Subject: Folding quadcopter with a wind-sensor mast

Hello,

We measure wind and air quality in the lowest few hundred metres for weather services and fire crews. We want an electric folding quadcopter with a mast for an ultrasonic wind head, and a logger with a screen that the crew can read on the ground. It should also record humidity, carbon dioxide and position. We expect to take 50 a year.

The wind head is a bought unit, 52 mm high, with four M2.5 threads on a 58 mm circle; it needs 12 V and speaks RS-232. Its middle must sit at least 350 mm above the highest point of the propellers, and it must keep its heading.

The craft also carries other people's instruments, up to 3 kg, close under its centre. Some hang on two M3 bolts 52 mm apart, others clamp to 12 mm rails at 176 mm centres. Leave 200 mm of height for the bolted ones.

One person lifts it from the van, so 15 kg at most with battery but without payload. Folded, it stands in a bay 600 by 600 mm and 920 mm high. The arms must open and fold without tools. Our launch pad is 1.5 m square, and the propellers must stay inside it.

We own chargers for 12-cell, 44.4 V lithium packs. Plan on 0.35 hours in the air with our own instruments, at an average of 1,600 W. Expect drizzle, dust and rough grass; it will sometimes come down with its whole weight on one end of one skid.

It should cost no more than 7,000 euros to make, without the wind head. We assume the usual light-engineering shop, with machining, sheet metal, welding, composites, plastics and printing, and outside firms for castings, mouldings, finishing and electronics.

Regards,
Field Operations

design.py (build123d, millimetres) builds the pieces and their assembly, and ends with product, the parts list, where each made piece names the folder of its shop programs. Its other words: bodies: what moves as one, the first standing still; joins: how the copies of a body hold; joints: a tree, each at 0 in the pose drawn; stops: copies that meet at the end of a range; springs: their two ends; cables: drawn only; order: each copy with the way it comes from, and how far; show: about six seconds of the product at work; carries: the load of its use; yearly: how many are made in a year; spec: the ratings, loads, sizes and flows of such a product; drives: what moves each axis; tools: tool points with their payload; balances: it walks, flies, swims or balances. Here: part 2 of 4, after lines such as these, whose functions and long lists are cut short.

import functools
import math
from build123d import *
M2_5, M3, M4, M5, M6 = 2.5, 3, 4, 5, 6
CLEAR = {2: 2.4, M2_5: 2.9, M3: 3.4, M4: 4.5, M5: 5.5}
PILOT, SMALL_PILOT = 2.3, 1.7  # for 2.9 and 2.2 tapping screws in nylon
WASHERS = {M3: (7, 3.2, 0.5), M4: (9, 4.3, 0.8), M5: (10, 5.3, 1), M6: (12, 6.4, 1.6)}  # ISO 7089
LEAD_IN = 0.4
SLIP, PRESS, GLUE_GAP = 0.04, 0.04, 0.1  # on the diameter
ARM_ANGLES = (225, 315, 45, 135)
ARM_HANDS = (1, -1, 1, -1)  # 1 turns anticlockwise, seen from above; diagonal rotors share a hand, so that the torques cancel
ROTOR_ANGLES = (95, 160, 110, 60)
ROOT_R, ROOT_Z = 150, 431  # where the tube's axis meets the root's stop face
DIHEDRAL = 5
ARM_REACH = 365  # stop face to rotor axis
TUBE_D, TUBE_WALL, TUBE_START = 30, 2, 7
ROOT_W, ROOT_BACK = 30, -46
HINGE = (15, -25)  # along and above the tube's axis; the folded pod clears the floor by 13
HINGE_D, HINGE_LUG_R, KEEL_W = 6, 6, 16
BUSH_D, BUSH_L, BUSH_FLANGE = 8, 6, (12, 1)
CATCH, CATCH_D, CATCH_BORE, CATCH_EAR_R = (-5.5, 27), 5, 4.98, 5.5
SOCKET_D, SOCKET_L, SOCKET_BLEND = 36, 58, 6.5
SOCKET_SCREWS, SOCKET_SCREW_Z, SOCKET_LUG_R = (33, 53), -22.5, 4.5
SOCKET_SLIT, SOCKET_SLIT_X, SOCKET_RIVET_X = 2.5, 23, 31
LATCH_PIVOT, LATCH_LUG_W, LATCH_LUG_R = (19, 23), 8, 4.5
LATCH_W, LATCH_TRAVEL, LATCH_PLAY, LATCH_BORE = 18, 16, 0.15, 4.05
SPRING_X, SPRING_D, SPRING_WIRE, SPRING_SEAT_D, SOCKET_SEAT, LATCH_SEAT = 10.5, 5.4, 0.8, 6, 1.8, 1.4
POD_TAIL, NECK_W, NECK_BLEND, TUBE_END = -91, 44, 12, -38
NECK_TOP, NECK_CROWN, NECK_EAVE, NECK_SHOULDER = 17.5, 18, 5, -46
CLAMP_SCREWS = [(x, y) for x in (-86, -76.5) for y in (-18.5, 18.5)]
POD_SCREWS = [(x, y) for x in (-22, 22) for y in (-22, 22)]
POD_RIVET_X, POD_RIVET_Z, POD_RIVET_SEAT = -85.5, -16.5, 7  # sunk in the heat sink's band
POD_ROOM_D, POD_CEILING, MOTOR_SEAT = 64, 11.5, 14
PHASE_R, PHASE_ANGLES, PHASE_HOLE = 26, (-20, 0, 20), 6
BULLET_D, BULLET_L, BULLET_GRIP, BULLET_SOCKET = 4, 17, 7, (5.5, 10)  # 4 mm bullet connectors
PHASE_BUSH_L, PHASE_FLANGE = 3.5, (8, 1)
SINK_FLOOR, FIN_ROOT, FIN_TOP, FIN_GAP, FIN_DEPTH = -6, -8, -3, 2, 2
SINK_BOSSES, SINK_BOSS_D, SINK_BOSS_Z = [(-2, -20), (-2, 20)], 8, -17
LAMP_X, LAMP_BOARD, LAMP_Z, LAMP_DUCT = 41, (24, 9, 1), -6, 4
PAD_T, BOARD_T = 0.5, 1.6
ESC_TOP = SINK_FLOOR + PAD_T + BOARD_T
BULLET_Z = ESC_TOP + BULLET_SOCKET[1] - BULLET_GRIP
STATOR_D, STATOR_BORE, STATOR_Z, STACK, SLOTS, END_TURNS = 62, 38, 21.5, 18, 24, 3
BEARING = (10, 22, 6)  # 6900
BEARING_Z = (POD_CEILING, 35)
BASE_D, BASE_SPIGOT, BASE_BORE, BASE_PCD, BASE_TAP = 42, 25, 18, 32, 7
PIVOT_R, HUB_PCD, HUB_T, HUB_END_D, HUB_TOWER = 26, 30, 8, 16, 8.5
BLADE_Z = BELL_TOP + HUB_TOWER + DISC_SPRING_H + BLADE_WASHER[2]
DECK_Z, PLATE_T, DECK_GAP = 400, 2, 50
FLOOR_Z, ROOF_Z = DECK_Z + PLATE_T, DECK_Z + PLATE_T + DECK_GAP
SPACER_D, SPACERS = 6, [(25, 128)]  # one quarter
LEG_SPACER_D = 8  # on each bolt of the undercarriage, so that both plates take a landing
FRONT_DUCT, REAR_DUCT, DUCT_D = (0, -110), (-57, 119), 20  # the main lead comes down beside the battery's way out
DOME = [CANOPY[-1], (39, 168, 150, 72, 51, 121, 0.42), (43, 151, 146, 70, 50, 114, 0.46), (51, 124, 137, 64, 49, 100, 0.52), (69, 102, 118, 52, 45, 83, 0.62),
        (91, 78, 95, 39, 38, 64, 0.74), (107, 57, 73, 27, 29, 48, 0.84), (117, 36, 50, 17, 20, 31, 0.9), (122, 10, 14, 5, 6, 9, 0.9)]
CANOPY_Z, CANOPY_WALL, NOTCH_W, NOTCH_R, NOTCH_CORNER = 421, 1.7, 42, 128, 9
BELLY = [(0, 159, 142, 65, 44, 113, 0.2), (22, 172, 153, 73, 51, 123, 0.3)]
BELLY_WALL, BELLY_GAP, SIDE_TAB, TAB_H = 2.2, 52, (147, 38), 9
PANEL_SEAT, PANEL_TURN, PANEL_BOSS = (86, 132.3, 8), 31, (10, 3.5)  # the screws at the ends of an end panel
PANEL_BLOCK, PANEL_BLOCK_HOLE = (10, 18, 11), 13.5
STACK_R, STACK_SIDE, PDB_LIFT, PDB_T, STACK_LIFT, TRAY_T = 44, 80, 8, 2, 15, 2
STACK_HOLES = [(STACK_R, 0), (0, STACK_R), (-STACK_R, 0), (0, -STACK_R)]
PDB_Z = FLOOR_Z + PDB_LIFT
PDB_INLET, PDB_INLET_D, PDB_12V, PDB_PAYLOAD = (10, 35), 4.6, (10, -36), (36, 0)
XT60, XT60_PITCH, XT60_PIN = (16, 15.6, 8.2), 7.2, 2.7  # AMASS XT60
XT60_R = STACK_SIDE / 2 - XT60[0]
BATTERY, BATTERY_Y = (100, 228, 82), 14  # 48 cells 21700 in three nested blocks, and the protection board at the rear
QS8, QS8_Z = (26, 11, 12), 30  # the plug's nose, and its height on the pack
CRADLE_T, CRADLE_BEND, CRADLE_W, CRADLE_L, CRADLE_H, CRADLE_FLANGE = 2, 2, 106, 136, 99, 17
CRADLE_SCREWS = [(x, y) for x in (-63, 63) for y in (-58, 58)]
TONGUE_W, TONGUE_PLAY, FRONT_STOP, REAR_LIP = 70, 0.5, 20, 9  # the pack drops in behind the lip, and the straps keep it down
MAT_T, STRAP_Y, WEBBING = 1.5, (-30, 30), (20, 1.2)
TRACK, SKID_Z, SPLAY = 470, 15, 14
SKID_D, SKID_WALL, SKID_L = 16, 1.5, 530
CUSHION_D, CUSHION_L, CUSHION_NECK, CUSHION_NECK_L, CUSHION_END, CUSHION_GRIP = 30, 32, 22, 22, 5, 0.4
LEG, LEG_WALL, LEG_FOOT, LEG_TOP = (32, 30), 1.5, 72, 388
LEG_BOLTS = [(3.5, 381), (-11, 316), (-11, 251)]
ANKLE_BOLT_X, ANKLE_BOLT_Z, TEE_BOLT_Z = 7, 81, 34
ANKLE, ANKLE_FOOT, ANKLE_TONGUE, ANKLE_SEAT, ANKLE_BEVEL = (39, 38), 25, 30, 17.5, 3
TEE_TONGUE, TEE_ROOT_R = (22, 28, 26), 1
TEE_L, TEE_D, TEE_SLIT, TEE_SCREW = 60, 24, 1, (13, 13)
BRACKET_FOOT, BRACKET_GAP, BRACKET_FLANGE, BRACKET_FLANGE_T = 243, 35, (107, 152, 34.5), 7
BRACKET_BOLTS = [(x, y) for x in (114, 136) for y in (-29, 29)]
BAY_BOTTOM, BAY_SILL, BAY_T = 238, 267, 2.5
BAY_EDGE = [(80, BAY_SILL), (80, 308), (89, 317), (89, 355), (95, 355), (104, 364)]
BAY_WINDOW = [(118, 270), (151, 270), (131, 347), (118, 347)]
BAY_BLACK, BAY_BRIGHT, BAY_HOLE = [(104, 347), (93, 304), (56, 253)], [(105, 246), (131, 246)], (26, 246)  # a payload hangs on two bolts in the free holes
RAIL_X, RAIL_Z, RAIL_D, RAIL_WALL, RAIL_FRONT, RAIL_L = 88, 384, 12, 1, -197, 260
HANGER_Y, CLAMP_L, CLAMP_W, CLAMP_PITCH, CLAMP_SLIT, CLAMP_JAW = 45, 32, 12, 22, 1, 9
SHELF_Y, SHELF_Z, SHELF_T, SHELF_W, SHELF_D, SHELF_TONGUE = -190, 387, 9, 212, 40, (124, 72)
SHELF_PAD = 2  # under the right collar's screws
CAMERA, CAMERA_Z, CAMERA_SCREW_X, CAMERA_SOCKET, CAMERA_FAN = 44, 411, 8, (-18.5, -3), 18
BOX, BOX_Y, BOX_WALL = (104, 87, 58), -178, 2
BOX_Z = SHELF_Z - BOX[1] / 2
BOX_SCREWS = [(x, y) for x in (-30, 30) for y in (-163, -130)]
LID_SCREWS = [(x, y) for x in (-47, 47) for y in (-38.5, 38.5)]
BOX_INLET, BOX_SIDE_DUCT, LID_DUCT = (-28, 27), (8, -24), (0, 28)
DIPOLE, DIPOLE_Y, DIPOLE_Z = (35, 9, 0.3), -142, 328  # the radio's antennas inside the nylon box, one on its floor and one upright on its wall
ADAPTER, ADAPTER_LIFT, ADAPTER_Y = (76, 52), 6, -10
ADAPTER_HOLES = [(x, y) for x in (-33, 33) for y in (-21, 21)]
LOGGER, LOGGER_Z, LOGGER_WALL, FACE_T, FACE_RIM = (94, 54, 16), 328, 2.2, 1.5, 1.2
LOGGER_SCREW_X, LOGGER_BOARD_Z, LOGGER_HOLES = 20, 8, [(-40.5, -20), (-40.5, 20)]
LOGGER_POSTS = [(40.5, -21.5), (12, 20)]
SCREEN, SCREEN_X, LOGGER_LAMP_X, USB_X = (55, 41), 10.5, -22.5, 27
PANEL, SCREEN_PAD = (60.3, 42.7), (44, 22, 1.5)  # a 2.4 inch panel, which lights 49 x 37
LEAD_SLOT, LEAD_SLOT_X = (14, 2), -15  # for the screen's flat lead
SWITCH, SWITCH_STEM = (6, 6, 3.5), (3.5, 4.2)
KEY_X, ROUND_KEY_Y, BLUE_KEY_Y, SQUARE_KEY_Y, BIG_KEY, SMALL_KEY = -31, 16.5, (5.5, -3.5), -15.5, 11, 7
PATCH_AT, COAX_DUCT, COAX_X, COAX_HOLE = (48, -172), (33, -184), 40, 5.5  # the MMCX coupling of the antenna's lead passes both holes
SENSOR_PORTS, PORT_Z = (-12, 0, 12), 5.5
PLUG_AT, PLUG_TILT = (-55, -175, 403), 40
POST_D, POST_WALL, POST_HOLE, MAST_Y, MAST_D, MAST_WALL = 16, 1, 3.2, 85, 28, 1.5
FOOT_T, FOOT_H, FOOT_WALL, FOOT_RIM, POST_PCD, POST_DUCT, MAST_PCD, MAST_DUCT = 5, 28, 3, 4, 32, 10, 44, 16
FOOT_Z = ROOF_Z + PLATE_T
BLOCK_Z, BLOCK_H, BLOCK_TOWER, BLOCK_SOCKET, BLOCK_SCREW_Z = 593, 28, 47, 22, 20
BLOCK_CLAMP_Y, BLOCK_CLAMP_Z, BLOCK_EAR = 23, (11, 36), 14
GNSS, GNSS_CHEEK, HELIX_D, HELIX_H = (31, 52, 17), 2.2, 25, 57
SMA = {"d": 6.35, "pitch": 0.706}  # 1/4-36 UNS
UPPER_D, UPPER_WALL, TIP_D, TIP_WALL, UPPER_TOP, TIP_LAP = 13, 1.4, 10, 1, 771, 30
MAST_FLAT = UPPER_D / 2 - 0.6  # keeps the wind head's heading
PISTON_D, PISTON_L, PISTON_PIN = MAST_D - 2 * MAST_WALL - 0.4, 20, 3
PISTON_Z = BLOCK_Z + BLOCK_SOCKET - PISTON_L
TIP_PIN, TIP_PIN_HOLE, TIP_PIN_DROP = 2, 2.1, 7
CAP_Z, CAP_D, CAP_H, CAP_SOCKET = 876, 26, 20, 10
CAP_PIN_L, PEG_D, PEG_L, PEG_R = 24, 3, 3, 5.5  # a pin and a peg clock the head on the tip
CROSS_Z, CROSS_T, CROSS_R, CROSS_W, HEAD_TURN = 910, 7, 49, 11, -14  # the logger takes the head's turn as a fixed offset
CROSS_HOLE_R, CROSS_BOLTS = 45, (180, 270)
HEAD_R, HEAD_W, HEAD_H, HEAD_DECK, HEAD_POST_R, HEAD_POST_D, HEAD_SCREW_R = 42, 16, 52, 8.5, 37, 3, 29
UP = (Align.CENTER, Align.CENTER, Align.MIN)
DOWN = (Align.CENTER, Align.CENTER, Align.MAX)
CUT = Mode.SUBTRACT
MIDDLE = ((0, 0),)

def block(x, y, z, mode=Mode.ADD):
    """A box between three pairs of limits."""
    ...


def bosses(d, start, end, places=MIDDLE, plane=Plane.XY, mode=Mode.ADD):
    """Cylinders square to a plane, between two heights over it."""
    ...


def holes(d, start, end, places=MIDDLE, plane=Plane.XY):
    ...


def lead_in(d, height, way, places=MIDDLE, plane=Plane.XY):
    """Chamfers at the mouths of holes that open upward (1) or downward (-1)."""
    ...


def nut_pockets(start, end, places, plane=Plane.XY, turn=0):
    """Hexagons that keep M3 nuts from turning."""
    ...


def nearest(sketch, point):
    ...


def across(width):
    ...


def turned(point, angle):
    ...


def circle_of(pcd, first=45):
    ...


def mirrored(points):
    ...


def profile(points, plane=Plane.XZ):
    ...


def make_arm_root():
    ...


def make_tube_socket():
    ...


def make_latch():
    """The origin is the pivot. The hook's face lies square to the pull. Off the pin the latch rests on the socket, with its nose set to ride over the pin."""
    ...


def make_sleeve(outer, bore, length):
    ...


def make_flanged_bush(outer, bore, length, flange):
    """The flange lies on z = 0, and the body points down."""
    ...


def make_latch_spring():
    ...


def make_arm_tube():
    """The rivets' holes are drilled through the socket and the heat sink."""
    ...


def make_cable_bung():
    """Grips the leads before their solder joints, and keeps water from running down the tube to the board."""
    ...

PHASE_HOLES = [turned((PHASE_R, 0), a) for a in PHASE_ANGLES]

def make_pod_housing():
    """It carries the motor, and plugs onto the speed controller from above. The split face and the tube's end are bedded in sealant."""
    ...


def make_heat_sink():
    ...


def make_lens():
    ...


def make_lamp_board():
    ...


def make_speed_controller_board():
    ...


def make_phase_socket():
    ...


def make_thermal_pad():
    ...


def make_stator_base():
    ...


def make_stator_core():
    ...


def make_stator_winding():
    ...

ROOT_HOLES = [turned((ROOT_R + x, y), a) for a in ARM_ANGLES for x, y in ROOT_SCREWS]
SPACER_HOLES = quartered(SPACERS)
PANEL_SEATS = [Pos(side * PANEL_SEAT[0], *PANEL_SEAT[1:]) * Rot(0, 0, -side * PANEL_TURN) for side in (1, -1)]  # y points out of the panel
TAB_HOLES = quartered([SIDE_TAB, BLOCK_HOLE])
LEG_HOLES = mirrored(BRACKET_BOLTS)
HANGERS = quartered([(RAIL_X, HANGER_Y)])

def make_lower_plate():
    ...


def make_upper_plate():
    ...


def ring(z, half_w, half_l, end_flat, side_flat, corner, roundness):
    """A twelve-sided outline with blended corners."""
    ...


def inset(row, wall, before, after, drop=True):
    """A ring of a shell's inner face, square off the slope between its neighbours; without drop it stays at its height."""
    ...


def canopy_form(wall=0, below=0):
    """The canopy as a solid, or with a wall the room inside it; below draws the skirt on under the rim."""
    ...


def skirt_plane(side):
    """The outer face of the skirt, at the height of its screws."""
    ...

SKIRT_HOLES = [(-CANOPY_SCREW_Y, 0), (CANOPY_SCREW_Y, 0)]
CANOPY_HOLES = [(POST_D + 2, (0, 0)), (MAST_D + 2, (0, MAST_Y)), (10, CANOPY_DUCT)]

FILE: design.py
def make_canopy():
    with BuildPart() as canopy:
        add(canopy_form(), clean=False)
        add(canopy_form(CANOPY_WALL, 2), clean=False, mode=CUT)
        with BuildSketch(Plane.XY.offset(-1)):
            with PolarLocations(NOTCH_R, 4, 45):
                RectangleRounded(80, NOTCH_W, NOTCH_CORNER, align=(Align.MIN, Align.CENTER))
            for d, place in CANOPY_HOLES:
                with Locations(place):
                    Circle(d / 2)
        extrude(amount=DOME[-1][0] + 5, mode=CUT, clean=False)
        for side in (1, -1):
            holes(CLEAR[M3], -5, 5, SKIRT_HOLES, skirt_plane(side))
    return canopy.part


def belly_sector(angle):
    """The belly's wall between two arms."""
    start = BELLY_GAP / math.sqrt(2)
    with BuildPart() as wall:
        add(Solid.make_loft([ring(*row) for row in BELLY], ruled=True))
        add(Solid.make_loft([ring(*inset(row, BELLY_WALL, *BELLY, drop=False)) for row in BELLY], ruled=True), mode=CUT)
        extrude(profile([turned(p, angle) for p in ((start, 0), (start + 200, -200), (start + 200, 200))], Plane.XY), amount=60, both=True, mode=Mode.INTERSECT)
    return wall.part


def make_end_panel():
    d, thickness = PANEL_BOSS
    with BuildPart() as panel:
        add(belly_sector(90))
        for seat in PANEL_SEATS:
            face = Plane(seat * Rot(-90, 0, 0))
            bosses(d, -thickness, d, plane=face)
        add(Solid.make_loft([ring(*row) for row in BELLY], ruled=True), mode=Mode.INTERSECT)
        for seat in PANEL_SEATS:
            face = Plane(seat * Rot(-90, 0, 0))
            holes(6.5, 0, d, plane=face)
            holes(CLEAR[M3], -thickness, 0, plane=face)
    return panel.part


def make_panel_block():
    """Stands on the lower plate behind an end panel's boss. The origin lies under the middle of its outer face."""
    width, length, height = PANEL_BLOCK
    with BuildPart() as holder:
        block(across(width), (-length, 0), (0, height))
        fillet(holder.edges().filter_by(Axis.Z), 1)
        holes(PILOT, 0, height, [(0, -PANEL_BLOCK_HOLE)])
        holes(PILOT, 0, length, [(0, PANEL_SEAT[2] - PLATE_T)], Plane.XZ)
    return holder.part


def make_side_panel():
    x, y = SIDE_TAB
    seat = Plane(Pos(0, 0, CANOPY_Z - DECK_Z) * skirt_plane(1).location).offset(-CANOPY_WALL)
    with BuildPart() as panel:
        add(belly_sector(0))
        for side in (1, -1):
            block((x - 5, BELLY[0][1] + 0.5), (side * y - 6, side * y + 6), (PLATE_T, PLATE_T + TAB_H))
            block((x - 5, BELLY[0][1] + 3), (side * y - 6, side * y + 6), (PLATE_T + 5, PLATE_T + TAB_H))
        with Locations(seat), Locations(*((p, -2) for p, _ in SKIRT_HOLES)):  # towers for the canopy's screws
            Box(12, 15, 8, align=DOWN)
        for p, _ in SKIRT_HOLES:
            block((BELLY[1][1] - 7, BELLY[1][1] - 1.5), (p - 6, p + 6), (BELLY[1][0] - 3, BELLY[1][0] + 3))
        holes(M3 + 1, -8, 0, SKIRT_HOLES, seat)
        holes(PILOT, PLATE_T, PLATE_T + TAB_H, [(x, y), (x, -y)])
    return panel.part


def make_stack_plate(thickness, hole):
    with BuildPart() as plate:
        with BuildSketch():
            RectangleRounded(STACK_SIDE, STACK_SIDE, 6, rotation=45)
        extrude(amount=thickness)
        holes(hole, 0, thickness, STACK_HOLES)
    return plate.part


def make_distribution_board():
    with BuildPart() as board:
        add(make_stack_plate(PDB_T, 3.2))
        holes(XT60_PIN, 0, PDB_T, [turned((XT60_R, y), a) for a in ARM_ANGLES for y in across(XT60_PITCH)])
        holes(PDB_INLET_D, 0, PDB_T, mirrored([PDB_INLET]))
    return board.part


def make_controller_plate():
    return make_stack_plate(TRAY_T, CLEAR[M3])


def make_module(size, sockets=0):
    """A cased electronic unit, with a row of keyed sockets along each side."""
    with BuildPart() as module:
        Box(*size, align=UP)
        fillet(module.edges().filter_by(Axis.Z), 2)
        if sockets:
            with Locations((0, 0, size[2] - 5)), GridLocations(size[0], size[1] / (sockets + 0.5), 2, sockets):
                Box(6, 8, 4, mode=CUT)
    return module.part


def make_pad(width, length, thickness):
    with BuildPart() as pad:
        Box(width, length, thickness, align=UP)
    return pad.part


def make_xt_body(start, end, width, height):
    """An XT connector along x; the two bevelled corners key it."""
    with BuildPart() as body:
        block((start, end), across(width), (0, height))
        chamfer(body.edges().filter_by(Axis.X).group_by(Axis.Y)[-1], height / 3.5)
    return body.part


def make_xt60_socket():
    with BuildPart() as socket:
        add(make_xt_body(0, *XT60))
        block((XT60[0] - 7, XT60[0]), (-6.6, 5.4), (1.2, XT60[2] - 1.2), CUT)
    return socket.part


def make_xt60_plug():
    with BuildPart() as plug:
        add(make_xt_body(0, 12, *XT60[1:]))
        block((-7, 0), (-6.6, 5.4 + PRESS), (1.2, XT60[2] - 1.2))
    return plug.part


def make_plug_sheath():
    with BuildPart() as sheath:
        add(make_xt_body(0, 17, XT60[1] + 1, XT60[2] + 1))
        block((12, 17), (-6.6, 5.4), (1.7, XT60[2] - 0.7), CUT)
    return sheath.part


def make_payload_plug():
    with BuildPart() as plug:
        add(make_xt_body(0, 5, *XT60[1:]))
        block((-5, 0), (-6.6, 5.4), (1.2, XT60[2] - 1.2))
    return plug.part


def make_battery():
    with BuildPart() as battery:
        Box(*BATTERY, align=UP)
        fillet(battery.edges().filter_by(Axis.Y), 2)
        block(across(QS8[0]), (BATTERY[1] / 2 - QS8[2], BATTERY[1] / 2), (QS8_Z, QS8_Z + QS8[1]), CUT)  # QS8 socket
    return battery.part


def make_battery_plug():
    with BuildPart() as plug:
        block(across(QS8[0] + 2.5), (0, 18), (-1, QS8[1] + 1))
        chamfer(plug.edges().filter_by(Axis.Y).group_by(Axis.X)[-1], 1)
        block(across(QS8[0] + PRESS), (-QS8[2], 0), (0, QS8[1]))
    return plug.part


CRADLE_WINDOW, CRADLE_WINDOW_R = (CRADLE_L - 36, CRADLE_H - 46), 10
CRADLE_ENDS = [(BATTERY_Y + side * (BATTERY[1] / 2 + TONGUE_PLAY + CRADLE_T), height) for side, height in ((-1, FRONT_STOP), (1, REAR_LIP))]  # outer face, height


def make_battery_cradle():
    half, t, r = CRADLE_W / 2, CRADLE_T, CRADLE_BEND
    with BuildPart() as cradle:
        with BuildSketch(Plane.XZ) as section:
            side = [(half, 0), (half, CRADLE_H - t), (half + CRADLE_FLANGE, CRADLE_H - t), (half + CRADLE_FLANGE, CRADLE_H), (half - t, CRADLE_H), (half - t, t)]
            Polygon(*side, *((-x, z) for x, z in reversed(side)), align=None)
            for corner, radius in ((side[0], r + t), (side[1], r), (side[4], r + t), (side[5], r)):
                fillet([nearest(section, p) for p in mirrored([corner])], radius)
        extrude(amount=CRADLE_L / 2, both=True)
        with BuildSketch(Plane.YZ):
            with Locations((0, CRADLE_H / 2)):
                RectangleRounded(*CRADLE_WINDOW, CRADLE_WINDOW_R)
        extrude(amount=half, both=True, mode=CUT)
        with BuildSketch(Plane.YZ) as tongues:
            (front, stop), (rear, lip) = CRADLE_ENDS
            Polygon((front, 0), (rear, 0), (rear, lip), (rear - t, lip), (rear - t, t), (front + t, t), (front + t, stop), (front, stop), align=None)
            for corners, radius in ((((front, 0), (rear, 0)), r + t), (((front + t, t), (rear - t, t)), r)):
                fillet([nearest(tongues, p) for p in corners], radius)
        extrude(amount=TONGUE_W / 2, both=True)
        holes(CLEAR[M4], CRADLE_H - t, CRADLE_H, CRADLE_SCREWS)
    return cradle.part


def make_battery_mat():
    return make_pad(BATTERY[0] - 6, CRADLE_L - 6, MAT_T)


def make_battery_strap():
    """Under the cradle's floor, in through its windows and over the pack."""
    (width, t), top, sill = WEBBING, CRADLE_T + MAT_T + BATTERY[2], (CRADLE_H - CRADLE_WINDOW[1]) / 2
    side = [(CRADLE_W / 2, 0), (CRADLE_W / 2, sill), (BATTERY[0] / 2, sill + 10), (BATTERY[0] / 2, top)]
    with BuildPart() as strap:
        with BuildSketch(Plane.XZ, mode=Mode.PRIVATE) as held:
            Polygon(*side, *((-x, z) for x, z in reversed(side)), align=None)
            for corner, radius in ((side[0], CRADLE_BEND + CRADLE_T), (side[-1], 2)):
                fillet([nearest(held, p) for p in mirrored([corner])], radius)
        with BuildSketch(Plane.XZ):
            add(held.sketch_local)
            offset(amount=t)
            add(held.sketch_local, mode=CUT)
        extrude(amount=width / 2, both=True)
    return strap.part


# ---------------------------------------------------------------- undercarriage

def on_leg(x, z):
    """A point of the right leg, in the craft's x and z."""
    dx, dz = turned((x, z), SPLAY)
    return TRACK / 2 + dx, SKID_Z + dz


def leg_edge(x, height):
    """Where a line along the right leg, x off its middle, reaches a height."""
    return TRACK / 2 + x / math.cos(math.radians(SPLAY)) - (height - SKID_Z) * math.tan(math.radians(SPLAY)), height


BAY_TOP = DECK_Z - BRACKET_FLANGE_T
LEG_PLUG = (LEG[0] - 2 * LEG_WALL - 0.4, LEG[1] - 2 * LEG_WALL - 0.4)
BAY_BOLTS = mirrored([on_leg(*p) for p in LEG_BOLTS])
BAY_SPACERS = mirrored(BAY_BLACK + BAY_BRIGHT)
ANKLE_BOLTS, TEE_BOLTS = (mirrored([(ANKLE_BOLT_X, z)]) for z in (ANKLE_BOLT_Z, TEE_BOLT_Z))


def make_bay_plate():
    """The origin is the middle of its lower edge."""
    half = [leg_edge(LEG[0] / 2, BAY_BOTTOM), leg_edge(LEG[0] / 2, BAY_TOP), (BAY_EDGE[-1][0], BAY_TOP), *reversed(BAY_EDGE)]
    with BuildPart() as plate:
        with BuildSketch(Plane.XY.shift_origin((0, -BAY_BOTTOM, 0))) as face:
            Polygon(*half, *((-x, z) for x, z in reversed(half)), align=None)
            fillet(face.vertices(), 2.2)
            with BuildSketch(mode=CUT) as windows:
                for side in (1, -1):
                    Polygon(*[(side * x, z) for x, z in BAY_WINDOW][::side], align=None)
                fillet(windows.vertices(), 4)
            with Locations(*BAY_BOLTS, *BAY_SPACERS, *mirrored([BAY_HOLE])):
                Circle(CLEAR[M3] / 2, mode=CUT)
        extrude(amount=BAY_T)
    return plate.part


def make_leg():
    with BuildPart() as leg:
        with BuildSketch(Plane.XY.offset(LEG_FOOT)):
            Rectangle(*LEG)
            Rectangle(LEG[0] - 2 * LEG_WALL, LEG[1] - 2 * LEG_WALL, mode=CUT)
        extrude(amount=LEG_TOP - LEG_FOOT)
        holes(CLEAR[M3], *across(LEG[1]), LEG_BOLTS + ANKLE_BOLTS, Plane.XZ)
    return leg.part


def make_leg_bracket():
    """A sleeve for the leg between the bay plates, with a ribbed back, and a flange to the lower plate. It has the leg's origin."""
    x0, x1, half_w = BRACKET_FLANGE
    level = Plane(LEGS[0].inverse() * Pos(0, 0, BAY_TOP))
    back = [(-19, BRACKET_FOOT), (31, BRACKET_FOOT), (31, 251), (27, 253), (27, 343), (30.5, 344), (30.5, 383), (16, 383), (16, 402), (-19, 402)]
    with BuildPart() as bracket:
        extrude(profile(back), amount=BRACKET_GAP / 2, both=True)
        fillet([e for e in bracket.edges().filter_by(Axis.Y) if e.center().X > 30], 1.5)
        with Locations(level):
            block((0, 200), across(2 * half_w), (0, 30), CUT)
            block((x0, x1), across(2 * half_w), (0, BRACKET_FLANGE_T))
            block((x0, x1 - 12), across(BRACKET_GAP), (-14, 0))
        holes(CLEAR[M4], 0, BRACKET_FLANGE_T, BRACKET_BOLTS, level)
        block(across(LEG[0] + 0.4), across(LEG[1] + 0.4), (BRACKET_FOOT, LEG_TOP), CUT)
        block(*map(across, LEG_PLUG), (LEG_TOP - 16, LEG_TOP))  # fills the leg under its top bolt
        for side in (1, -1):  # sunk panels leave ribs along the back
            for z in ((256, 340), (347, 380)):
                block((20, 25), (side * (BRACKET_GAP / 2 - 1.5), side * BRACKET_GAP / 2), z, CUT)
        holes(CLEAR[M3], *across(BRACKET_GAP), LEG_BOLTS, Plane.XZ)
    return bracket.part


def make_ankle():
    half = ANKLE[0] / 2
    side = [(LEG[0] / 2 - 1, ANKLE_FOOT), (half, ANKLE_FOOT + 9), (half, LEG_FOOT - 8), (LEG[0] / 2 + 1, LEG_FOOT)]
    with BuildPart() as ankle:
        extrude(profile([*side, *((-x, z) for x, z in reversed(side))]), amount=ANKLE[1] / 2, both=True)
        chamfer([e for e in ankle.edges() if abs(abs(e.center().Y) - ANKLE[1] / 2) < 0.01 and e.center().Z > ANKLE_FOOT + 1], ANKLE_BEVEL)
        block(*map(across, LEG_PLUG), (LEG_FOOT, LEG_FOOT + ANKLE_TONGUE))
        chamfer(ankle.edges().group_by(Axis.Z)[-1], 1)
        block(across(TEE_TONGUE[0] + 0.4), across(TEE_TONGUE[1] + 0.4), (ANKLE_FOOT, ANKLE_FOOT + TEE_TONGUE[2] + 1), CUT)
        chamfer(ankle.faces().sort_by(Axis.Z)[0].inner_wires()[0].edges(), TEE_ROOT_R)
        holes(CLEAR[M3], *across(ANKLE[1]), ANKLE_BOLTS + TEE_BOLTS, Plane.XZ)
        for way in (1, -1):
            nut_pockets(way * ANKLE_SEAT, way * ANKLE[1], TEE_BOLTS, Plane.XZ)
    return ankle.part


TEE_SCREWS, TEE_SEAT = mirrored([TEE_SCREW]), 8


def make_tee():
    with BuildPart() as tee:
        with BuildSketch(Plane.XY):
            RectangleRounded(TEE_D - 3, TEE_L - 4, 3)
        with BuildSketch(Plane.XY.offset(ANKLE_FOOT)):
            RectangleRounded(LEG[0] - 2, ANKLE[1], 3)
        loft()
        bosses(TEE_D, *across(TEE_L), plane=Plane.XZ)
        block(across(TEE_TONGUE[0]), across(TEE_TONGUE[1]), (ANKLE_FOOT, ANKLE_FOOT + TEE_TONGUE[2]))
        chamfer(tee.edges().group_by(Axis.Z)[-1], 1)
        fillet(tee.faces().filter_by(Plane.XY).sort_by_distance((LEG[0] / 2 - 2, 0, ANKLE_FOOT))[0].inner_wires()[0].edges(), TEE_ROOT_R)
        holes(SKID_D, *across(TEE_L), plane=Plane.XZ)
        for way in (1, -1):
            lead_in(SKID_D, way * TEE_L / 2, way, plane=Plane.XZ)
        holes(7, TEE_SEAT, TEE_D, TEE_SCREWS, Plane.YZ)
        nut_pockets(-TEE_SEAT, -TEE_D, TEE_SCREWS, Plane.YZ, 90)
        block(across(TEE_SLIT), across(TEE_L), (0, ANKLE_FOOT + TEE_TONGUE[2]), CUT)
        holes(CLEAR[M3], *across(ANKLE[1]), TEE_BOLTS, Plane.XZ)
        holes(CLEAR[M3], -20, 20, TEE_SCREWS, Plane.YZ)
    return tee.part


def make_skid():
    return make_sleeve(SKID_D, SKID_D - 2 * SKID_WALL, SKID_L)


def make_cushion():
    r, neck, bore, end = CUSHION_D / 2, CUSHION_NECK / 2, (SKID_D - CUSHION_GRIP) / 2, CUSHION_L + CUSHION_NECK_L
    with BuildPart() as cushion:
        revolve(profile([(0, 0), (r - 1, 0), (r, 1), (r, CUSHION_L - 2), (neck, CUSHION_L), (neck - 1, end), (bore, end), (bore, CUSHION_END), (0, CUSHION_END)]), Axis.Z)
    return cushion.part


def make_cable_tie(bundle, lead=0):
    """Round a tube, and round a lead that lies on it under the tie's head; then the tail is cut off."""
    r = bundle / 2
    with BuildPart() as tie:
        Cylinder(r + 1.2, 3.6)
        with Locations((0, r + 2.6, 0)):
            Box(6.4, 4.6, 6.2)
        if lead:
            holes(lead + 0.2, -4, 4, [(0, r + lead / 2)])
        else:
            with Locations((-2, r + 7, 0)):
                Box(1.2, 6, 3.6)
        Cylinder(r, 8, mode=CUT)
    return tie.part


def make_tie_base():
    with BuildPart() as base:
        Box(19, 19, 1.5, align=UP)
        with Locations((0, 0, 1.5)):
            Box(10, 10, 3.5, align=UP)
            Box(12, 4.5, 1.8, align=UP, mode=CUT)
        holes(4, 1.5, 5)
    return base.part


# ---------------------------------------------------------------- payload

CLAMP_HOLES = [(x, 0) for x in across(CLAMP_PITCH)]
SHELF_CLAMPS = mirrored([(RAIL_X, SHELF_Y + CLAMP_W / 2)])
SHELF_HOLES = [(x + dx, y) for x, y in SHELF_CLAMPS for dx in across(CLAMP_PITCH)]
CAMERA_SCREWS = mirrored([(CAMERA_SCREW_X, 0)])
NUT_M3 = 2.4


def make_rail():
    return make_sleeve(RAIL_D, RAIL_D - 2 * RAIL_WALL, RAIL_L)


def make_rail_plug():
    with BuildPart() as plug:
        bosses(RAIL_D + 2, -3, 0)
        fillet(plug.edges().group_by(Axis.Z)[0], 1.2)
        bosses(RAIL_D - 2 * RAIL_WALL - 0.6, 0, 10)
        for z in (2, 5, 8):
            bosses(RAIL_D - 2 * RAIL_WALL + 0.4, z, z + 1)  # ribs that grip the bore
    return plug.part


def rail_collar(side, top):
    """A collar on a rail's axis, slit toward one side, with its two nuts sunk in from below."""
    with BuildPart() as collar:
        block(across(CLAMP_L), across(CLAMP_W), (-CLAMP_JAW, top))
        fillet(collar.edges().filter_by(Axis.Z), 2)
        holes(RAIL_D, *across(CLAMP_W), plane=Plane.XZ)
        for way in (1, -1):
            lead_in(RAIL_D, way * CLAMP_W / 2, way, plane=Plane.XZ)
        block((0, side * CLAMP_L), across(CLAMP_W), across(CLAMP_SLIT), CUT)
        holes(CLEAR[M3], -CLAMP_JAW, top, CLAMP_HOLES)
        nut_pockets(-CLAMP_JAW, NUT_M3 - CLAMP_JAW, CLAMP_HOLES)
    return collar.part


def make_rail_hanger():
    return rail_collar(1, DECK_Z - RAIL_Z)


def make_shelf():
    """The origin lies on the craft's upright axis, level with the underside."""
    rail = RAIL_Z - SHELF_Z
    with BuildPart() as shelf:
        block(across(SHELF_W), (SHELF_Y, SHELF_Y + SHELF_D), (0, SHELF_T))
        block(across(SHELF_TONGUE[0]), (SHELF_Y, SHELF_Y + SHELF_TONGUE[1]), (0, SHELF_T))
        fillet(shelf.edges().filter_by(Axis.Z), 2)
        for x, y in SHELF_CLAMPS:
            with Locations((x, y, rail)):
                add(rail_collar(math.copysign(1, x), 1 - rail))
        with BuildSketch(Plane.XY.offset(SHELF_T)):
            with Locations(SHELF_CLAMPS[0]):
                RectangleRounded(CLAMP_L, CLAMP_W, 2)
        extrude(amount=SHELF_PAD)
        block(across(46), (BOX_Y + 6, BOX_Y + BOX[2] - 6), (0, SHELF_T - 3), CUT)
        block(across(32), (SHELF_Y, SHELF_Y + 4), (SHELF_T, CAMERA_Z - SHELF_Z + 10))  # the camera's bracket
        holes(RAIL_D, 0, -SHELF_Y, mirrored([(RAIL_X, rail)]), Plane.XZ)
        holes(CLEAR[M3], rail, SHELF_T + SHELF_PAD, SHELF_HOLES + BOX_SCREWS)
        holes(COAX_HOLE, 0, SHELF_T, [COAX_DUCT])
        holes(CLEAR[M3], 0, -SHELF_Y, [(x, CAMERA_Z - SHELF_Z) for x, _ in CAMERA_SCREWS], Plane.XZ)
    return shelf.part


def make_camera():
    with BuildPart() as camera:
        with BuildSketch():
            RectangleRounded(CAMERA, CAMERA, 4)
        extrude(amount=14)
        with BuildSketch(Plane.XY.offset(14)):
            RectangleRounded(CAMERA, CAMERA, 4)
        with BuildSketch(Plane.XY.offset(23)):
            RectangleRounded(21, 21, 6)
        loft()
        with PolarLocations(0, 4), Locations(Pos(3, 0, 28.1) * Rot(0, 38, 0)), PolarLocations(17.5, 3, -CAMERA_FAN, 3 * CAMERA_FAN):  # three grooves fan out over each slope
            Box(9, 1.4, 3, align=UP, mode=CUT)
        bosses(18, 23, 25)
        holes(10, 23.5, 25)
        holes(M3, 0, 6, CAMERA_SCREWS)
        holes(4, 0, 5, [CAMERA_SOCKET])
    return camera.part


LOGGER_SCREWS = mirrored([(LOGGER_SCREW_X, 0)])
ADAPTER_BOSSES = [(x, y + ADAPTER_Y) for x, y in ADAPTER_HOLES]

def make_sensor_box():
    """The front lies on z = 0; y is up."""
    w, h, deep = BOX
    tops = [(x, BOX_Y - y) for x, y in BOX_SCREWS]
    with BuildPart() as box:
        block(across(w), across(h), (-deep, 0))
        fillet(box.edges().filter_by(Axis.Z), 1.5)
        block(across(w - 2 * BOX_WALL), across(h - 2 * BOX_WALL), (-deep, -BOX_WALL), CUT)
        bosses(8, -deep, -deep + 12, LID_SCREWS)
        holes(PILOT, -deep, -deep + 12, LID_SCREWS)
        bosses(7, -BOX_WALL - ADAPTER_LIFT, -BOX_WALL, ADAPTER_BOSSES)
        holes(SMALL_PILOT, -BOX_WALL - ADAPTER_LIFT, -BOX_WALL, ADAPTER_BOSSES)
        bosses(8, -h / 2, -h / 2 + 9, tops, Plane.XZ)
        holes(PILOT, -h / 2, -h / 2 + 9, tops, Plane.XZ)
        bosses(22, 0, 4, [BOX_INLET])  # air inlet; the lid has the outlets
        holes(15, 1, 4, [BOX_INLET])
        holes(6, -BOX_WALL, 4, [BOX_INLET])
        holes(CLEAR[M3], -BOX_WALL, 0, [(x, LOGGER_Z - BOX_Z) for x, _ in LOGGER_SCREWS])
        holes(9, *across(w), [BOX_SIDE_DUCT], Plane.YZ)
    return box.part


def make_box_lid():
    with BuildPart() as lid:
        block(across(BOX[0]), across(BOX[1]), (-BOX_WALL, 0))
        fillet(lid.edges().filter_by(Axis.Z), 1.5)
        holes(CLEAR[M3], -BOX_WALL, 0, LID_SCREWS)
        holes(16, -BOX_WALL, 0, [LID_DUCT])
        with Locations((0, -20, 0)), GridLocations(8, 0, 7, 1):  # vents
            Box(3, 24, 3 * BOX_WALL, mode=CUT)
    return lid.part


def make_adapter_board():
    with BuildPart() as board:
        Box(*ADAPTER, BOARD_T, align=UP)
        holes(2.4, 0, BOARD_T, ADAPTER_HOLES)
    return board.part


LOGGER_ROOM = (LOGGER[0] - 2 * LOGGER_WALL, LOGGER[1] - 2 * LOGGER_WALL)
LOGGER_BOARD = (LOGGER_ROOM[0] - 0.6, LOGGER_ROOM[1] - 0.6)
KEY_Z, FACE_Z = LOGGER_BOARD_Z + BOARD_T, LOGGER[2] - FACE_T
SCREEN_Z = KEY_Z + SCREEN_PAD[2]


def make_logger_case():
    w, h, deep = LOGGER
    with BuildPart() as case:
        with BuildSketch():
            RectangleRounded(w, h, 3)
        extrude(amount=deep)
        block(across(LOGGER_ROOM[0]), across(LOGGER_ROOM[1]), (LOGGER_WALL, deep), CUT)
        with BuildSketch(Plane.XY.offset(FACE_Z)):
            RectangleRounded(w - 2 * FACE_RIM, h - 2 * FACE_RIM, 3 - FACE_RIM)
        extrude(amount=FACE_T, mode=CUT)
        bosses(6, LOGGER_WALL, LOGGER_BOARD_Z, LOGGER_HOLES + LOGGER_POSTS)
        holes(SMALL_PILOT, 1.5, LOGGER_BOARD_Z, LOGGER_HOLES)
        bosses(7, LOGGER_WALL, LOGGER_BOARD_Z - 1, LOGGER_SCREWS)
        holes(PILOT, 0, LOGGER_BOARD_Z, LOGGER_SCREWS)
        block((-w / 2, -w / 2 + LOGGER_WALL), across(7.6), (KEY_Z - 0.3, deep), CUT)  # supply plug
        block((USB_X - 6.5, USB_X + 6.5), (h / 2 - LOGGER_WALL, h / 2), (LOGGER_WALL + 1, KEY_Z), CUT)  # USB-C plug
        holes(COAX_HOLE, -h / 2, -h / 2 + LOGGER_WALL, [(COAX_X, PORT_Z)], Plane.XZ)
        for y in SENSOR_PORTS:
            block((w / 2 - LOGGER_WALL, w / 2), (y - 4.5, y + 4.5), (LOGGER_WALL + 1, LOGGER_BOARD_Z), CUT)
    return case.part


def make_logger_face():
    with BuildPart() as face:
        with BuildSketch():
            RectangleRounded(LOGGER[0] - 2 * FACE_RIM - 0.4, LOGGER[1] - 2 * FACE_RIM - 0.4, 2)
            with Locations((SCREEN_X, 0)):
                Rectangle(*SCREEN, mode=CUT)
            with Locations((KEY_X, ROUND_KEY_Y)):
                Circle(BIG_KEY / 2 + 0.3, mode=CUT)
            with Locations((KEY_X, SQUARE_KEY_Y)):
                Rectangle(BIG_KEY + 0.6, BIG_KEY + 0.6, mode=CUT)
            with Locations(*((KEY_X, y) for y in BLUE_KEY_Y)):
                Rectangle(SMALL_KEY + 0.6, SMALL_KEY + 0.6, mode=CUT)
            with Locations((LOGGER_LAMP_X, 0)):
                Circle(1.6, mode=CUT)
        extrude(amount=FACE_T)
    return face.part


def make_logger_board():
    with BuildPart() as board:
        Box(*LOGGER_BOARD, BOARD_T, align=UP)
        holes(2.4, 0, BOARD_T, LOGGER_HOLES)
        with BuildSketch():
            with Locations((LEAD_SLOT_X, 0)):
                SlotOverall(*LEAD_SLOT, rotation=90)
        extrude(amount=BOARD_T, mode=CUT)
    return board.part


def make_screen():
    return make_pad(*PANEL, FACE_Z - SCREEN_Z - 0.1)


def make_key(size, radius):
    """A tactile switch with its cap; a large cap shows the stem's end."""
    (stem_d, stem_h), top = SWITCH_STEM, LOGGER[2] - KEY_Z + 1.5
    with BuildPart() as key:
        Box(*SWITCH, align=UP)
        bosses(stem_d, 0, stem_h)
        with BuildSketch(Plane.XY.offset(stem_h)):
            RectangleRounded(size, size, radius)
        extrude(amount=top - stem_h)
        chamfer(key.edges().group_by(Axis.Z)[-1], 0.4)
        if size == BIG_KEY:
            with BuildSketch(Plane.XY.offset(top)):
                RectangleRounded(stem_d, stem_d, radius * stem_d / size)
            extrude(amount=-0.6, mode=CUT)
    return key.part


def make_patch_antenna():
    with BuildPart() as patch:
        Box(21, 21, 8, align=UP)
        with BuildSketch(Plane.XY.offset(8)):
            RectangleRounded(26, 26, 3)
        extrude(amount=5)
    return patch.part


def make_sensor_module(width, length):
    with BuildPart() as module:
        Box(width, length, BOARD_T, align=UP)
        with Locations((0, 0, BOARD_T)):
            Box(width * 0.6, length * 0.7, 7, align=UP)
    return module.part


# ---------------------------------------------------------------- mast

def make_foot(tube, pcd, bore):
    with BuildPart() as foot:
        bosses(pcd + 2 * FOOT_RIM, 0, FOOT_T)
        bosses(tube + 2 * FOOT_WALL, FOOT_T, FOOT_H)
        holes(tube + GLUE_GAP, FOOT_T, FOOT_H)
        lead_in(tube + GLUE_GAP, FOOT_H, 1)
        holes(bore, 0, FOOT_T)
        holes(M3, 0, FOOT_T, circle_of(pcd))
    return foot.part


def make_post_foot():
    return make_foot(POST_D, POST_PCD, POST_DUCT)


def make_mast_foot():
    return make_foot(MAST_D, MAST_PCD, MAST_DUCT)


POST_L = BLOCK_Z + BLOCK_H - 3 - FOOT_Z - FOOT_T
MAST_L = BLOCK_Z + BLOCK_SOCKET - FOOT_Z - FOOT_T
UPPER_L = UPPER_TOP - PISTON_Z
TIP_L = CAP_Z + CAP_SOCKET - UPPER_TOP + TIP_LAP
POST_HOLE_Z = BLOCK_Z + BLOCK_SCREW_Z - FOOT_Z - FOOT_T


def make_antenna_post():
    with BuildPart() as post:
        add(make_sleeve(POST_D, POST_D - 2 * POST_WALL, POST_L))
        holes(POST_HOLE, 0, POST_D, [(0, POST_HOLE_Z)], Plane.XZ)
    return post.part


def make_lower_mast():
    return make_sleeve(MAST_D, MAST_D - 2 * MAST_WALL, MAST_L)


def make_upper_mast():
    with BuildPart() as mast:
        add(make_sleeve(UPPER_D, UPPER_D - 2 * UPPER_WALL, UPPER_L))
        block((MAST_FLAT, UPPER_D), across(UPPER_D), (0, UPPER_L), CUT)
        holes(PISTON_PIN, *across(UPPER_D), [(0, PISTON_L / 2)], Plane.XZ)
        holes(TIP_PIN_HOLE, *across(UPPER_D), [(0, UPPER_L - TIP_PIN_DROP)], Plane.XZ)
    return mast.part


def make_mast_tip():
    with BuildPart() as tip:
        add(make_sleeve(TIP_D, TIP_D - 2 * TIP_WALL, TIP_L))
        holes(TIP_PIN_HOLE, *across(TIP_D), [(0, TIP_LAP - TIP_PIN_DROP)], Plane.XZ)
        holes(TIP_PIN_HOLE, *across(TIP_D), [(0, TIP_L - CAP_SOCKET / 2)], Plane.YZ)
    return tip.part


def make_mast_piston():
    """Guides the upper mast in the lower one, and stops it at both ends."""
    with BuildPart() as piston:
        Cylinder(PISTON_D / 2, PISTON_L, align=UP)
        chamfer(piston.edges().filter_by(GeomType.CIRCLE), LEAD_IN)
        holes(UPPER_D + GLUE_GAP, 0, PISTON_L)
        holes(PISTON_PIN - PRESS, *across(MAST_D), [(0, PISTON_L / 2)], Plane.XZ)
    return piston.part


BLOCK_CLAMPS = [(MAST_Y + BLOCK_CLAMP_Y, z) for z in BLOCK_CLAMP_Z]
BLOCK_NOSE, BLOCK_NUT_X = 15, 1.5 - BLOCK_EAR / 2


def make_joint_block():
    """Ties the post to the mast, carries the satellite receiver, and clamps both mast tubes. With two screws undone and both leads unplugged it lifts off
    with the upper mast, and the canopy follows."""
    mast = [(0, MAST_Y)]
    with BuildPart() as joint:
        bosses(2 * BLOCK_NOSE, 0, BLOCK_H)
        block(across(8), (0, MAST_Y), (0, BLOCK_H))
        with BuildSketch(Plane.XY.offset(BLOCK_H - 3)):
            RectangleRounded(GNSS[0] + 2 * GNSS_CHEEK + 0.6, GNSS[1], 1)
        extrude(amount=3 + GNSS[2])
        block(across(GNSS[0] + 0.6), across(GNSS[1]), (BLOCK_H, BLOCK_H + GNSS[2]), CUT)  # leaves a cheek on each side of the receiver
        bosses(MAST_D + 8, 0, BLOCK_TOWER, mast)
        block(across(BLOCK_EAR), (MAST_Y, MAST_Y + BLOCK_CLAMP_Y + 5), (0, BLOCK_TOWER))
        holes(POST_D + 0.2, 0, BLOCK_H - 3)
        lead_in(POST_D + 0.2, 0, -1)
        holes(MAST_D, 0, BLOCK_SOCKET, mast)
        lead_in(MAST_D, 0, -1, mast)
        holes(UPPER_D, 0, BLOCK_TOWER, mast)
        block((MAST_FLAT, UPPER_D), [MAST_Y + y for y in across(UPPER_D)], (BLOCK_SOCKET, BLOCK_TOWER))  # the jaw bears on the mast's flat
        block(across(1.5), (MAST_Y - MAST_D / 2, MAST_Y + 40), (0, BLOCK_TOWER), CUT)
        holes(CLEAR[M3], *across(BLOCK_EAR), BLOCK_CLAMPS, Plane.YZ)
        nut_pockets(BLOCK_NUT_X, -BLOCK_EAR / 2, BLOCK_CLAMPS, Plane.YZ, 90)
        holes(M3 + 1, BLOCK_NOSE - 5, BLOCK_NOSE, [(0, BLOCK_SCREW_Z)], Plane.XZ)
        holes(CLEAR[M3], 0, BLOCK_NOSE, [(0, BLOCK_SCREW_Z)], Plane.XZ)
        block(across(7), (-BLOCK_NOSE, -BLOCK_NOSE + 0.5), (0, BLOCK_H - 3), CUT)  # seat for the screw's head
    return joint.part


def make_gnss_receiver():
    with BuildPart() as receiver:
        Box(*GNSS, align=UP)
        fillet(receiver.edges().filter_by(Axis.X), 2.5)
        bosses(SMA["d"], GNSS[2], GNSS[2] + 5)  # SMA socket
    return receiver.part


def make_helical_antenna():
    with BuildPart() as antenna:
        bosses(HELIX_D + 2.5, 0, 12)
        bosses(HELIX_D, 12, HELIX_H)
        fillet(antenna.edges().group_by(Axis.Z)[-1], 1.5)
        holes(SMA["d"], 0, 6)
    return antenna.part


PEG = turned((0, PEG_R), HEAD_TURN)


def make_mast_cap():
    with BuildPart() as cap:
        Cylinder(CAP_D / 2, CAP_H, align=UP)
        chamfer(cap.edges().filter_by(GeomType.CIRCLE), LEAD_IN)
        holes(TIP_D + GLUE_GAP, 0, CAP_SOCKET)
        holes(M5, 0, CAP_H)
        holes(TIP_PIN_HOLE, *across(CAP_D), [(0, CAP_SOCKET / 2)], Plane.YZ)
        holes(PEG_D + GLUE_GAP, CAP_H - PEG_L - 1, CAP_H, [PEG])
    return cap.part


HEAD_SCREWS = circle_of(2 * HEAD_SCREW_R, 0)
ADAPTER_NECK, ADAPTER_SEAT = CROSS_Z - CAP_Z - CAP_H, 7


def make_head_adapter():
    with BuildPart() as adapter:
        bosses(15, 0, ADAPTER_NECK)
        bosses(PEG_D, -PEG_L, 0, [(0, PEG_R)])
        with Locations((0, 0, ADAPTER_NECK - 8)):
            Cone(7.5, 14, 8, align=UP)
        with BuildSketch(Plane.XY.offset(ADAPTER_NECK)) as cross:
            for angle in (0, 90):
                Rectangle(2 * CROSS_R, CROSS_W, rotation=angle)
            fillet(cross.vertices(), 2)
            Circle(14)
        extrude(amount=CROSS_T)
        holes(CLEAR[M5], 0, ADAPTER_SEAT)
        holes(9.5, ADAPTER_SEAT, ADAPTER_NECK + CROSS_T)
        holes(CLEAR[M2_5], ADAPTER_NECK, ADAPTER_NECK + CROSS_T, HEAD_SCREWS + circle_of(2 * CROSS_HOLE_R, 0))
    return adapter.part


def make_head_deck():
    """One of the wind head's two like decks; its two transducers look across at the other deck's."""
    with BuildPart() as deck:
        with BuildSketch() as plan:
            for angle in (0, 90):
                Rectangle(2 * HEAD_R, HEAD_W, rotation=angle)
            fillet([v for v in plan.vertices() if abs(v.X) < HEAD_W and abs(v.Y) < HEAD_W], 12)
            fillet([v for v in plan.vertices() if max(abs(v.X), abs(v.Y)) > HEAD_R - 1], 5)
        extrude(amount=HEAD_DECK)
        fillet(deck.edges().group_by(Axis.Z)[0], 1)
        with Locations((0, 0, HEAD_DECK)), GridLocations(0, 3, 1, 7):  # grooves that scatter echoes
            Box(22, 1.5, 3, mode=CUT)
        with Locations((0, 0, HEAD_DECK - 2.5)), PolarLocations(28, 2, 90), Locations(Rot(0, -42, 0)):
            Cylinder(6, 11, align=UP)
        holes(HEAD_POST_D, HEAD_DECK - 5, HEAD_DECK, circle_of(2 * HEAD_POST_R, 0))
        holes(M2_5, 0, 6, HEAD_SCREWS)
    return deck.part


# ---------------------------------------------------------------- standard parts

def make_screw(d, length, head, height, socket, button=False):
    with BuildPart() as screw:
        if button:
            with BuildSketch(Plane.XZ):
                with BuildLine():
                    Polyline((0.2 * head, height), (0, height), (0, 0), (head / 2, 0), (head / 2, 0.15 * height))
                    RadiusArc((head / 2, 0.15 * height), (0.2 * head, height), -0.6 * head)
                make_face()
            revolve(axis=Axis.Z)
        else:
            Cylinder(head / 2, height, align=UP)
            chamfer(screw.edges().group_by(Axis.Z)[-1], d / 12)
        Cylinder(d / 2, length, align=DOWN)
        with BuildSketch(Plane.XY.offset(height)):
            RegularPolygon(socket / 2, 6, major_radius=False)
        extrude(amount=-0.55 * height, mode=CUT)
    return screw.part


@functools.cache
def make_cap_screw(d, length):
    return make_screw(d, length, {M2_5: 4.5, M3: 5.5, M4: 7, M5: 8.5}[d], d, {M2_5: 2, M3: 2.5, M4: 3, M5: 4}[d])


@functools.cache
def make_button_screw(d, length):
    return make_screw(d, length, 1.9 * d, 0.55 * d, d / 2 + 0.4, button=True)


@functools.cache
def make_tapping_screw(d, length):
    return make_screw(d, length, 1.9 * d, 0.83 * d, 0.6 * d, button=True)


@functools.cache
def make_nut(d):
    flats, height, collar = {M2_5: (5, 2, 2.75), M3: (5.5, 2.4, 4), M4: (7, 3.2, 5), M5: (8, 4.7, 6.2)}[d]
    with BuildPart() as nut:
        with BuildSketch():
            RegularPolygon(flats / 2, 6, major_radius=False)
        extrude(amount=height)
        bosses(0.94 * flats, height, collar)
        holes(d, 0, collar)
    return nut.part


def make_pin(d, length):
    with BuildPart() as pin:
        Cylinder(d / 2, length, align=UP)
        chamfer(pin.edges().filter_by(GeomType.CIRCLE), d / 10)
    return pin.part


def make_insert():
    with BuildPart() as insert:
        bosses(M3 + 1, -4, 0)
        holes(M3, -4, 0)
    return insert.part


def make_hinge_screw():
    with BuildPart() as screw:
        with Locations((0, 0, ROOT_W)):
            add(make_screw(HINGE_D, ROOT_W, 10, 4.5, 3))
        bosses(3.86, -2.4, 0)
        bosses(M5, -9.5, -2.4)
    return screw.part


def make_grommet():
    with BuildPart() as grommet:
        bosses(DUCT_D + 5, PLATE_T, PLATE_T + 2)
        fillet(grommet.edges(), 0.8)
        bosses(DUCT_D, 0, PLATE_T)
        Cone(DUCT_D / 2 - 0.5, DUCT_D / 2 + 0.8, 2, align=DOWN)  # the lip that is pushed through
        holes(DUCT_D - 5, -2, PLATE_T + 2)
    return grommet.part


def make_blind_rivet(grip):
    with BuildPart() as rivet:
        revolve(profile([(0, 0.4), (1, 0.4), (1, 1.3), (2.2, 1.05), (3.35, 0.45), (3.35, 0), (1.6, 0), (1.6, -grip - 0.2), (2.3, -grip - 1.3), (1.7, -grip - 3.2),
                         (0, -grip - 3.2)]), Axis.Z)
    return rivet.part


# ---------------------------------------------------------------- places

FLIP, TO_FRONT, TO_REAR, TO_RIGHT, TO_LEFT = Rot(180, 0, 0), Rot(90, 0, 0), Rot(-90, 0, 0), Rot(0, 90, 0), Rot(0, -90, 0)
ROOTS = [Rot(0, 0, a) * Pos(ROOT_R, 0, ROOT_Z) for a in ARM_ANGLES]
ARMS = [root * Rot(0, -DIHEDRAL, 0) for root in ROOTS]
LATCHES = [arm * Pos(LATCH_PIVOT[0], 0, LATCH_PIVOT[1]) for arm in ARMS]
PODS = [arm * Pos(ARM_REACH, 0, 0) for arm in ARMS]
ROTORS = [pod * Rot(0, 0, a) for pod, a in zip(PODS, ROTOR_ANGLES)]
BLADES = [rotor * Rot(0, 0, a) * Pos(PIVOT_R, 0, BLADE_Z) for rotor in ROTORS for a in (0, 180)]
LEGS = [Rot(0, 0, a) * Pos(TRACK / 2, 0, SKID_Z) * Rot(0, -SPLAY, 0) for a in (0, 180)]
OUTLETS = [Rot(0, 0, a) * Pos(XT60_R, 0, PDB_Z + PDB_T) for a in ARM_ANGLES]
SKIRT_SCREWS = [Pos(0, 0, CANOPY_Z) * Location(skirt_plane(side)) * Pos(*p) for side in (1, -1) for p in SKIRT_HOLES]
PANEL_SCREWS = [Pos(0, 0, DECK_Z) * Rot(0, 0, a) * seat * TO_REAR for a in (0, 180) for seat in PANEL_SEATS]
BOX_AT = Pos(0, BOX_Y, BOX_Z) * TO_FRONT
ADAPTER_AT = BOX_AT * Pos(0, ADAPTER_Y, -BOX_WALL - ADAPTER_LIFT) * FLIP
DIPOLES = [Pos(0, DIPOLE_Y, SHELF_Z - BOX[1] + BOX_WALL), Pos(BOX_WALL - BOX[0] / 2, DIPOLE_Y, DIPOLE_Z) * Rot(0, 90, 0)]
LOGGER_AT = Pos(0, BOX_Y, LOGGER_Z) * TO_FRONT
CAMERA_AT = Pos(0, SHELF_Y, CAMERA_Z) * TO_FRONT
BLOCK_AT = Pos(0, 0, BLOCK_Z)
MAST_CLAMPS = [BLOCK_AT * Pos(x, y, z) * turn for x, turn in ((BLOCK_EAR / 2, TO_RIGHT), (BLOCK_NUT_X, TO_LEFT)) for y, z in BLOCK_CLAMPS]
PAYLOAD_PLUG = Pos(*PLUG_AT) * Rot(0, -PLUG_TILT, 0) * TO_FRONT * Pos(0, 0, -XT60[2] / 2)
LEAD_BAND = (-75, -170, 402)
HEAD_AT = Pos(0, MAST_Y, CROSS_Z + CROSS_T) * Rot(0, 0, HEAD_TURN)
COLLARS = [Pos(x, y, RAIL_Z) * Rot(0, 0, 180 * (x < 0)) for x, y in HANGERS + SHELF_CLAMPS]
BAY_FACE = BRACKET_GAP / 2 + BAY_T


def at(points, z, turn=Pos(), frames=(Pos(),)):
    """Places over points in plan, in each frame."""
    return [frame * Pos(x, y, z) * turn for frame in frames for x, y in points]


def fore(points, y, frames=(Pos(),)):
    """Places over points in x and z, which point away from the frame's middle plane."""
    return [frame * Pos(x, y, z) * (TO_FRONT if y < 0 else TO_REAR) for frame in frames for x, z in points]


def each(shape, places):
    return [place * shape for place in places]


if __name__ == "__main__":
    clamp_lugs = [(x, SOCKET_SCREW_Z) for x in SOCKET_SCREWS]
    cross_bolts = [turned((CROSS_HOLE_R, 0), a) for a in CROSS_BOLTS]
    ccw, cw = ([b for k, b in enumerate(BLADES) if ARM_HANDS[k // 2] == hand] for hand in (1, -1))
    assembly = Compound(children=[
        Pos(0, 0, DECK_Z) * make_lower_plate(),  # Lower plate-1
        Pos(0, 0, ROOF_Z) * make_upper_plate(),  # Upper plate-1
        *each(make_grommet(), at([FRONT_DUCT, REAR_DUCT], DECK_Z)),  # Grommet
        *each(make_sleeve(SPACER_D, M3, DECK_GAP), at(SPACER_HOLES, FLOOR_Z)),  # Deck spacer
        *each(make_button_screw(M3, 10), at(ROOT_HOLES + SPACER_HOLES, DECK_Z, FLIP) + at(ROOT_HOLES + SPACER_HOLES, FOOT_Z)),  # Deck screw
        *each(make_sleeve(LEG_SPACER_D, M4, DECK_GAP), at(LEG_HOLES, FLOOR_Z)),  # Leg spacer
        *each(make_button_screw(M4, 10), at(LEG_HOLES, FOOT_Z)),  # Leg spacer screw
        *each(make_end_panel(), [Pos(0, 0, DECK_Z) * Rot(0, 0, a) for a in (0, 180)]),  # End panel
        *each(make_side_panel(), [Pos(0, 0, DECK_Z) * Rot(0, 0, a) for a in (0, 180)]),  # Side panel
        *each(make_panel_block(), [p * TO_FRONT * Pos(0, -PANEL_BOSS[1], PLATE_T - PANEL_SEAT[2]) for p in PANEL_SCREWS]),  # Panel block
        *each(make_tapping_screw(2.9, 9.5), at(TAB_HOLES, DECK_Z, FLIP) + PANEL_SCREWS),  # Panel screw
        Pos(0, 0, CANOPY_Z) * make_canopy(),  # Canopy-1
        *each(make_insert(), [p * Pos(0, 0, -CANOPY_WALL) for p in SKIRT_SCREWS] + fore([(0, BLOCK_SCREW_Z)], 0.5 - BLOCK_NOSE, [BLOCK_AT])),  # Insert
        *each(make_button_screw(M3, 6), SKIRT_SCREWS),  # Canopy screw

        *each(make_arm_root(), ROOTS),  # Arm root
        *each(make_pin(CATCH_D, ROOT_W), [arm * Pos(CATCH[0], ROOT_W / 2, CATCH[1]) * TO_FRONT for arm in ARMS]),  # Catch pin
        *each(make_hinge_screw(), [arm * Pos(HINGE[0], WASHERS[M6][2] - ROOT_W / 2, HINGE[1]) * TO_REAR for arm in ARMS]),  # Hinge screw
        *each(make_sleeve(*WASHERS[M6]), fore([HINGE], ROOT_W / 2, ARMS)),  # Hinge head washer
        *each(make_sleeve(*WASHERS[M5]), fore([HINGE], -ROOT_W / 2, ARMS)),  # Hinge washer
        *each(make_nut(M5), fore([HINGE], -ROOT_W / 2 - 1, ARMS)),  # Hinge nut
        *each(make_tube_socket(), ARMS),  # Tube socket
        *each(make_flanged_bush(BUSH_D, HINGE_D + SLIP, BUSH_L - BUSH_FLANGE[1], BUSH_FLANGE), [p for arm in ARMS for side in (1, -1) for p in fore([HINGE], side * KEEL_W / 2, [arm])]),  # Hinge bush
        *each(make_cap_screw(M3, 22), fore(clamp_lugs, KEEL_W / 2, ARMS)),  # Socket screw
        *each(make_nut(M3), fore(clamp_lugs, -KEEL_W / 2, ARMS)),  # Socket nut
        *each(make_blind_rivet((SOCKET_D - TUBE_D) / 2 + TUBE_WALL), [p for arm in ARMS for side in (1, -1) for p in fore([(SOCKET_RIVET_X, 0)], side * SOCKET_D / 2, [arm])]),  # Socket rivet
        *each(make_latch(), LATCHES),  # Latch
        *each(make_latch_spring(), at([(LATCH_PIVOT[0] + SPRING_X, 0)], SOCKET_D / 2 - SOCKET_SEAT, frames=ARMS)),  # Latch spring
        *each(make_button_screw(M4, 25), fore([LATCH_PIVOT], LATCH_W / 2, ARMS)),  # Latch screw
        *each(make_nut(M4), fore([LATCH_PIVOT], -LATCH_W / 2, ARMS)),  # Latch nut
        *each(make_arm_tube(), [arm * Pos(TUBE_START, 0, 0) for arm in ARMS]),  # Arm tube
        *each(make_cable_bung(), at([(TUBE_END, 0)], 0, frames=PODS)),  # Cable bung

        *each(make_pod_housing(), PODS),  # Pod housing
        *each(make_heat_sink(), PODS),  # Heat sink
        *each(make_blind_rivet(TUBE_WALL - TUBE_D / 2 - POD_RIVET_Z), at([(POD_RIVET_X, 0)], POD_RIVET_Z, FLIP, PODS)),  # Pod rivet
        *each(make_cap_screw(M3, 14), at(CLAMP_SCREWS, NECK_EAVE, frames=PODS)),  # Pod clamp screw
        *each(make_cap_screw(M2_5, 14), at(POD_SCREWS, FIN_ROOT, FLIP, PODS)),  # Heat sink screw
        *each(make_thermal_pad(), at(MIDDLE, SINK_FLOOR, frames=PODS)),  # Thermal pad
        *each(make_speed_controller_board(), at(MIDDLE, SINK_FLOOR + PAD_T, frames=PODS)),  # Speed controller board
        *each(make_button_screw(M3, 8), at(SINK_BOSSES, ESC_TOP, frames=PODS)),  # Speed controller screw
        *each(make_phase_socket(), at(PHASE_HOLES, ESC_TOP, frames=PODS)),  # Phase socket
        *each(make_pin(BULLET_D, BULLET_L), at(PHASE_HOLES, BULLET_Z, frames=PODS)),  # Phase pin
        *each(make_flanged_bush(PHASE_HOLE - GLUE_GAP, BULLET_D + GLUE_GAP, PHASE_BUSH_L, PHASE_FLANGE), at(PHASE_HOLES, POD_CEILING, FLIP, PODS)),  # Phase bush
        *each(make_lamp_board(), at([(LAMP_X, 0)], LAMP_Z, Location(Plane.YZ), PODS)),  # Lamp board
        *each(make_lens(), PODS),  # Lens
        *each(make_stator_base(), PODS),  # Stator base
        *each(make_button_screw(M3, 8), at(circle_of(BASE_PCD), POD_CEILING, FLIP, PODS)),  # Stator screw
        *each(make_stator_core(), at(MIDDLE, STATOR_Z, frames=PODS)),  # Stator core
        *each(make_stator_winding(), at(MIDDLE, STATOR_Z, frames=PODS)),  # Stator winding
        *each(make_sleeve(BEARING[1], 14.4, BEARING[2]), [pod * Pos(0, 0, z) for pod in PODS for z in BEARING_Z]),  # Bearing outer ring
